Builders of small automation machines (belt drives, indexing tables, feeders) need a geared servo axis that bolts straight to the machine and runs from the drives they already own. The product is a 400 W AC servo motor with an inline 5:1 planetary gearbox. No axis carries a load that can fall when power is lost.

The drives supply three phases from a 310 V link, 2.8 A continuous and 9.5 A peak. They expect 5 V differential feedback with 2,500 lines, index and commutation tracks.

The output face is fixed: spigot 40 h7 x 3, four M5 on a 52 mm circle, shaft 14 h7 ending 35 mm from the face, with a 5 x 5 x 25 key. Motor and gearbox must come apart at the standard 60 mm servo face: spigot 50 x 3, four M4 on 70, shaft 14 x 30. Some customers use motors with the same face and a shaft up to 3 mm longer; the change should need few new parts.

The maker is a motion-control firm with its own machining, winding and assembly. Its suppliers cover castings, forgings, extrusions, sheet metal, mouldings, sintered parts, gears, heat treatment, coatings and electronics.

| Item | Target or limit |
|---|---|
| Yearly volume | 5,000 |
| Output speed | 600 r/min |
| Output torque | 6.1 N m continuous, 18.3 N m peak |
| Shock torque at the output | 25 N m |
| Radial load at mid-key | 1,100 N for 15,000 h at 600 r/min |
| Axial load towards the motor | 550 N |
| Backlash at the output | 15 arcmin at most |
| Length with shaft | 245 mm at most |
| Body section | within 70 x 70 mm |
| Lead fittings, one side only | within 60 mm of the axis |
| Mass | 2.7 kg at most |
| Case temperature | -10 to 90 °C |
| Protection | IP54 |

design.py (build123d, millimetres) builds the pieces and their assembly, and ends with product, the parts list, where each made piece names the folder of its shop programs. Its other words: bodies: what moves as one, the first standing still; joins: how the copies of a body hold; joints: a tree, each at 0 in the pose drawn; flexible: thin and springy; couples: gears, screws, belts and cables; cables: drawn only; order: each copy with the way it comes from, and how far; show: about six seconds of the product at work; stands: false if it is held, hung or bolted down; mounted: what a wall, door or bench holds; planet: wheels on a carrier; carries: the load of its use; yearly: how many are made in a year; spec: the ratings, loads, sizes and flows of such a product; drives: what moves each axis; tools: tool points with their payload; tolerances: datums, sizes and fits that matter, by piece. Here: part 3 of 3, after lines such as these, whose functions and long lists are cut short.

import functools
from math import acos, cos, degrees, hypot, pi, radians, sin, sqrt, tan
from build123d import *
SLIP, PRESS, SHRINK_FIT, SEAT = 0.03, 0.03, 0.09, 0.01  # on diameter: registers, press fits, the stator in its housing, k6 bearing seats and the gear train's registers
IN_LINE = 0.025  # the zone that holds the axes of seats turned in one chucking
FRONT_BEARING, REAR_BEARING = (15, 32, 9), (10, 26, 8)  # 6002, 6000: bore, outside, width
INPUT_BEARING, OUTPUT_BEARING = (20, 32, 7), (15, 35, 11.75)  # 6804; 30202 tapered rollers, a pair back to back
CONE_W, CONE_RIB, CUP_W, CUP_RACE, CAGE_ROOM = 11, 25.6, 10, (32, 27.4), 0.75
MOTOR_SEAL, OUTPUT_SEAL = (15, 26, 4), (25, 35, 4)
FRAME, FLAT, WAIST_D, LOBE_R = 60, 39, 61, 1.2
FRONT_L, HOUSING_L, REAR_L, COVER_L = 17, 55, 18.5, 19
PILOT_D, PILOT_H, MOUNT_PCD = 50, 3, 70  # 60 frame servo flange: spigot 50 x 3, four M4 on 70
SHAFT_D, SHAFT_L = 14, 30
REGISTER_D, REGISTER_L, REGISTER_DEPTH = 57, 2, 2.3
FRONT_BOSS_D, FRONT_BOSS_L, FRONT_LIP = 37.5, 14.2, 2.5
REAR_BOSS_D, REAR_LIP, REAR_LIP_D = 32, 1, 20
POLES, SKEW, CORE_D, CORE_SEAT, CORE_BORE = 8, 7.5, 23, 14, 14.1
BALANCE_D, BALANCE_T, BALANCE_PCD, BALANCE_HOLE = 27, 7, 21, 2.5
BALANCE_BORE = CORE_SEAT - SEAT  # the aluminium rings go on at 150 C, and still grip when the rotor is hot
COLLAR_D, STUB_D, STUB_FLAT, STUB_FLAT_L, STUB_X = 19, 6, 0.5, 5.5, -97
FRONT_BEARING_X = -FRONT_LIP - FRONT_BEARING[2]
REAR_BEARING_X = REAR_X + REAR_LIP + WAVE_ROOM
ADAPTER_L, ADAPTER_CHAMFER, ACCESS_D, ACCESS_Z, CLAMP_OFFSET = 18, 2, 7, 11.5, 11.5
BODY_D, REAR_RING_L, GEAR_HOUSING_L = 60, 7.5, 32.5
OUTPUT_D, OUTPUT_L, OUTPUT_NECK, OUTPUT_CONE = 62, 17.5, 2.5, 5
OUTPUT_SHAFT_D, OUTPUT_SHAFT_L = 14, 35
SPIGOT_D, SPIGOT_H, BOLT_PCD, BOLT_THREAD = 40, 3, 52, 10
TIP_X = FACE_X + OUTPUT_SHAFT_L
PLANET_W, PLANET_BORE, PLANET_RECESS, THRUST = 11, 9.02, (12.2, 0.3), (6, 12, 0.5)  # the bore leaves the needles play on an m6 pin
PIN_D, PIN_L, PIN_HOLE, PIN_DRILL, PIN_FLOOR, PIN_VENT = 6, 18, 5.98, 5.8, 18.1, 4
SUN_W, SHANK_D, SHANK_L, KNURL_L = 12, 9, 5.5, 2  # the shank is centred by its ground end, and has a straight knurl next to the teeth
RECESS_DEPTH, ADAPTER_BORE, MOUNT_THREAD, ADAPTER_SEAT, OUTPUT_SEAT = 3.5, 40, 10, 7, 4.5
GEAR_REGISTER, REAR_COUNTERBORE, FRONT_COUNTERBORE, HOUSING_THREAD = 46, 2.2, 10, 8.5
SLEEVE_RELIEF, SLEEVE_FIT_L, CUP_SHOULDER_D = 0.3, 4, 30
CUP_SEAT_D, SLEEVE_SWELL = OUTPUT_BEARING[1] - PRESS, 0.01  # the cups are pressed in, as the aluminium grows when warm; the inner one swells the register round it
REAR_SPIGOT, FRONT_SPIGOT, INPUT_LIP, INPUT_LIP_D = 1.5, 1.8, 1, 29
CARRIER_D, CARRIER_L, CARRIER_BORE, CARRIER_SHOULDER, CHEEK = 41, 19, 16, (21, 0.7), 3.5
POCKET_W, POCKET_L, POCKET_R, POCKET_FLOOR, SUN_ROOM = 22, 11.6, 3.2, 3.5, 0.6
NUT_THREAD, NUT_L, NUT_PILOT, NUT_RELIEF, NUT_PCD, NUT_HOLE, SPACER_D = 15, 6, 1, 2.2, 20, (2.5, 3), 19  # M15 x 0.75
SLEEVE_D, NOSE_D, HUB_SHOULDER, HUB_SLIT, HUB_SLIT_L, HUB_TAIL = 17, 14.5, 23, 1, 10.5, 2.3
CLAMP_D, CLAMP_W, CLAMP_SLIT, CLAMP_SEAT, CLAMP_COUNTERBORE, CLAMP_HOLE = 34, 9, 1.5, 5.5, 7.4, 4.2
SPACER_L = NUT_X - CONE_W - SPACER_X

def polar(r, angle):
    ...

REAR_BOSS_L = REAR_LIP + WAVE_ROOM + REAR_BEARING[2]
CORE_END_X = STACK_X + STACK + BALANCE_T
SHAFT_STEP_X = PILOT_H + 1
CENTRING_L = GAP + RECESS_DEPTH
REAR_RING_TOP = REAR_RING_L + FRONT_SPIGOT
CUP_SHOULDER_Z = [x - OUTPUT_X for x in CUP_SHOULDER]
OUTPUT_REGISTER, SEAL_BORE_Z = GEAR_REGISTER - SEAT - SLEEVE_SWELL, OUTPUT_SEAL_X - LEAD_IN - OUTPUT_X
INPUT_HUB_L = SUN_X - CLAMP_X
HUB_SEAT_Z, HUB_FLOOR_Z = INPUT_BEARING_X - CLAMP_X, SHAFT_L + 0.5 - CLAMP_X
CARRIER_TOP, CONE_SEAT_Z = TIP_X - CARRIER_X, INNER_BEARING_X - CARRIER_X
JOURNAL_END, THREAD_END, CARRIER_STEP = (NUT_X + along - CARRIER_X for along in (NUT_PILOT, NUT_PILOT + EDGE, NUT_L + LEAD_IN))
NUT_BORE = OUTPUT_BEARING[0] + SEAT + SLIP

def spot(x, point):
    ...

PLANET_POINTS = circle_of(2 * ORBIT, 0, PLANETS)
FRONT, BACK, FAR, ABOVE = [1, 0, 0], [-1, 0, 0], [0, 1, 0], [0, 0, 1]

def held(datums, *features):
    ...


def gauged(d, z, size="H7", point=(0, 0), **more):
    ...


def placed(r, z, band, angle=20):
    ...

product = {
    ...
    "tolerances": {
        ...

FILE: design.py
        "Front shield": held([[FRAME / 2 - 0.8, 0, -FRONT_L], [REGISTER_D / 2, 0, 1 - FRONT_L]], gauged(FRONT_BEARING[1], FRONT_BEARING_X + 5, position=0.03), gauged(REGISTER_D, 1 - FRONT_L),
                             gauged(PILOT_D - SLIP, PILOT_H / 2, "js7", position=0.03), gauged(MOTOR_SEAL[1], 0, "H8"), placed(PILOT_D / 2 - 4, PILOT_H, 0.05), placed(FRONT_BEARING[1] / 2 - 1, -FRONT_LIP, 0.05)),
        "Rear shield": held([[0.8 - FRAME / 2, 0, REAR_L], [-REGISTER_D / 2, 0, REAR_L - 1]], gauged(REAR_BEARING[1], REAR_BOSS_L - 4, position=0.03), gauged(REGISTER_D, REAR_L - 1),
                            placed(REAR_BEARING[1] / 2 - 1, REAR_LIP, 0.05)),
        "Motor shaft": held([[COLLAR_D / 2 - 1, 0, FRONT_BEARING_X], [-(FRONT_BEARING[0] + SEAT) / 2, 0, FRONT_BEARING_X + 4]],
                            gauged(FRONT_BEARING[0] + SEAT, FRONT_BEARING_X + 4, "h5"), gauged(REAR_BEARING[0] + SEAT, REAR_BEARING_X + 4, "h5", position=0.01),
                            gauged(CORE_SEAT + PRESS, CORE_END_X - 3, "js6"), gauged(SHAFT_D - SEAT, SHAFT_STEP_X + 2, "js6", position=0.01), gauged(STUB_D, REAR_BEARING_X - 2, "h7")),
        "Balance ring": held([[BALANCE_BORE / 2 + 1, 0, 0]], gauged(BALANCE_BORE, BALANCE_T / 2, "H6")),
        "Centring ring": held([[PILOT_D / 2 - 4, 0, CENTRING_L], [(PILOT_D - SLIP) / 2, 0, CENTRING_L - 2]], gauged(PILOT_D - SLIP, CENTRING_L - 2, "js7"),
                              gauged(PILOT_D, PILOT_H - 1, position=IN_LINE), placed(PILOT_D / 2 - 4, PILOT_H, 0.02)),
        "Adapter": held([[PILOT_D / 2 - 2, 0, ADAPTER_L], [ADAPTER_BORE / 2, 0, ADAPTER_L - 1]], gauged(ADAPTER_BORE, ADAPTER_L - 1), gauged(PILOT_D, RECESS_DEPTH - 1, position=IN_LINE), placed(PILOT_D / 2 - 3, RECESS_DEPTH, 0.03)),
        "Rear ring": held([[*polar(BODY_D / 2 - 2, 20), REAR_RING_L], [(GEAR_REGISTER - SEAT) / 2, 0, REAR_RING_L + 1]], gauged(GEAR_REGISTER - SEAT, REAR_RING_L + 1, "js6"),
                          gauged(INPUT_BEARING[1], REAR_RING_L - 3, "JS6", position=IN_LINE), gauged(ADAPTER_BORE - SLIP, -0.6, "js7", position=IN_LINE),
                          placed(INPUT_BEARING[1] / 2 + 3, REAR_RING_TOP, 0.05), placed(INPUT_BEARING[1] / 2 - 0.7, REAR_RING_TOP - INPUT_LIP, 0.05)),
        "Ring gear housing": held([[*polar(BODY_D / 2 - 2, 20), GEAR_HOUSING_L], [GEAR_REGISTER / 2, 0, GEAR_HOUSING_L - 2]], gauged(GEAR_REGISTER, GEAR_HOUSING_L - 2, "JS6"),
                                  gauged(GEAR_REGISTER, 1.2, "JS6", position=0.01), placed(BODY_D / 2 - 2, 0, 0.05)),
        "Output housing": held([[*polar(BODY_D / 2 - 2, 20), 0], [OUTPUT_REGISTER / 2, 0, -2]], gauged(OUTPUT_REGISTER, -2, "js6"), gauged(SPIGOT_D - SEAT, OUTPUT_L + 1, [-0.015, 0.01], position=0.03),  # 40 h7
                               *(gauged(CUP_SEAT_D, z + way * CUP_W / 2, [-0.007, 0.009], position=IN_LINE) for z, way in zip(CUP_SHOULDER_Z, (-1, 1))),  # 35 P6
                               *(placed(CUP_SHOULDER_D / 2 + 1, z, 0.03) for z in CUP_SHOULDER_Z)),
        "Input hub": held([[HUB_SHOULDER / 2 - 0.7, 0, HUB_SEAT_Z + INPUT_BEARING[2]], [(INPUT_BEARING[0] + SEAT) / 2, 0, HUB_SEAT_Z + 3]], gauged(INPUT_BEARING[0] + SEAT, HUB_SEAT_Z + 3, "js6"),
                          gauged(SHAFT_D, HUB_FLOOR_Z - 3, position=IN_LINE), gauged(SHANK_D, INPUT_HUB_L - 3, position=IN_LINE), gauged(SLEEVE_D - SEAT, CLAMP_W / 2, "h7"), placed(NOSE_D / 2 - 1, INPUT_HUB_L, 0.05)),
        "Clamp collar": held([[CLAMP_D / 2 - 2, 0, 0]], gauged(SLEEVE_D, CLAMP_W / 2), placed(CLAMP_D / 2 - 2, CLAMP_W, 0.03)),
        "Sun gear": held([[SHANK_D / 2 + 0.7, 0, 0]], gauged(SHANK_D + PRESS, 2 - SHANK_L, "js6")),
        "Planet gear": held([[PLANET_BORE / 2 + 1, 0, PLANET_RECESS[1]]], gauged(PLANET_BORE, PLANET_W / 2, "JS6", ra=0.2), placed(PLANET_BORE / 2 + 1, PLANET_W - PLANET_RECESS[1], 0.02)),
        "Output shaft": held([[CARRIER_SHOULDER[0] / 2 - 0.5, 0, CONE_SEAT_Z], [(OUTPUT_BEARING[0] + SEAT) / 2, 0, CONE_SEAT_Z + CONE_W / 2]], gauged(OUTPUT_BEARING[0] + SEAT, CONE_SEAT_Z + CONE_W / 2, "js6"),
                             gauged(OUTPUT_SHAFT_D - SEAT, CARRIER_STEP + 1.5, [-0.008, 0.01], position=0.02),  # 14 h7
                             *(gauged(PIN_HOLE, CHEEK / 2, point=p, position=0.02) for p in PLANET_POINTS), placed(CARRIER_D / 2 - 2, 0, 0.05),
                             *(placed(CARRIER_D / 2 - 2, z, 0.03, 0) for z in (CHEEK, CHEEK + POCKET_L))),
        "Bearing spacer": held([[SPACER_D / 2 - 1, 0, 0]], placed(SPACER_D / 2 - 1, SPACER_L, 0.005)),
        "Bearing nut, thread lock": held([[NUT_PCD / 2, 0, 0], [NUT_BORE / 2, 0, 1]], gauged(NUT_BORE, 1), gauged(OUTPUT_SEAL[0], NUT_L / 2, "h8", position=0.03, ra=0.4)),
    },
    "carries": [{"on": ["Output shaft-1"], "newtons": 1100}],
    "stands": False, "mounted": ["Output housing-1"],
    "spec": {"grams": 2500, "volts": 220, "watts": 400, "ip": 54, "rpm": 3000, "celsius": [-10, 90],
             "mates": [["Output housing-1", "PCD 52"]],
             "loads": [{"joint": "output", "newton_metres": 25}, {"on": "Output shaft-1", "newtons": 550, "way": BACK, "at": spot(TIP_X, (0, 0))}]},
}
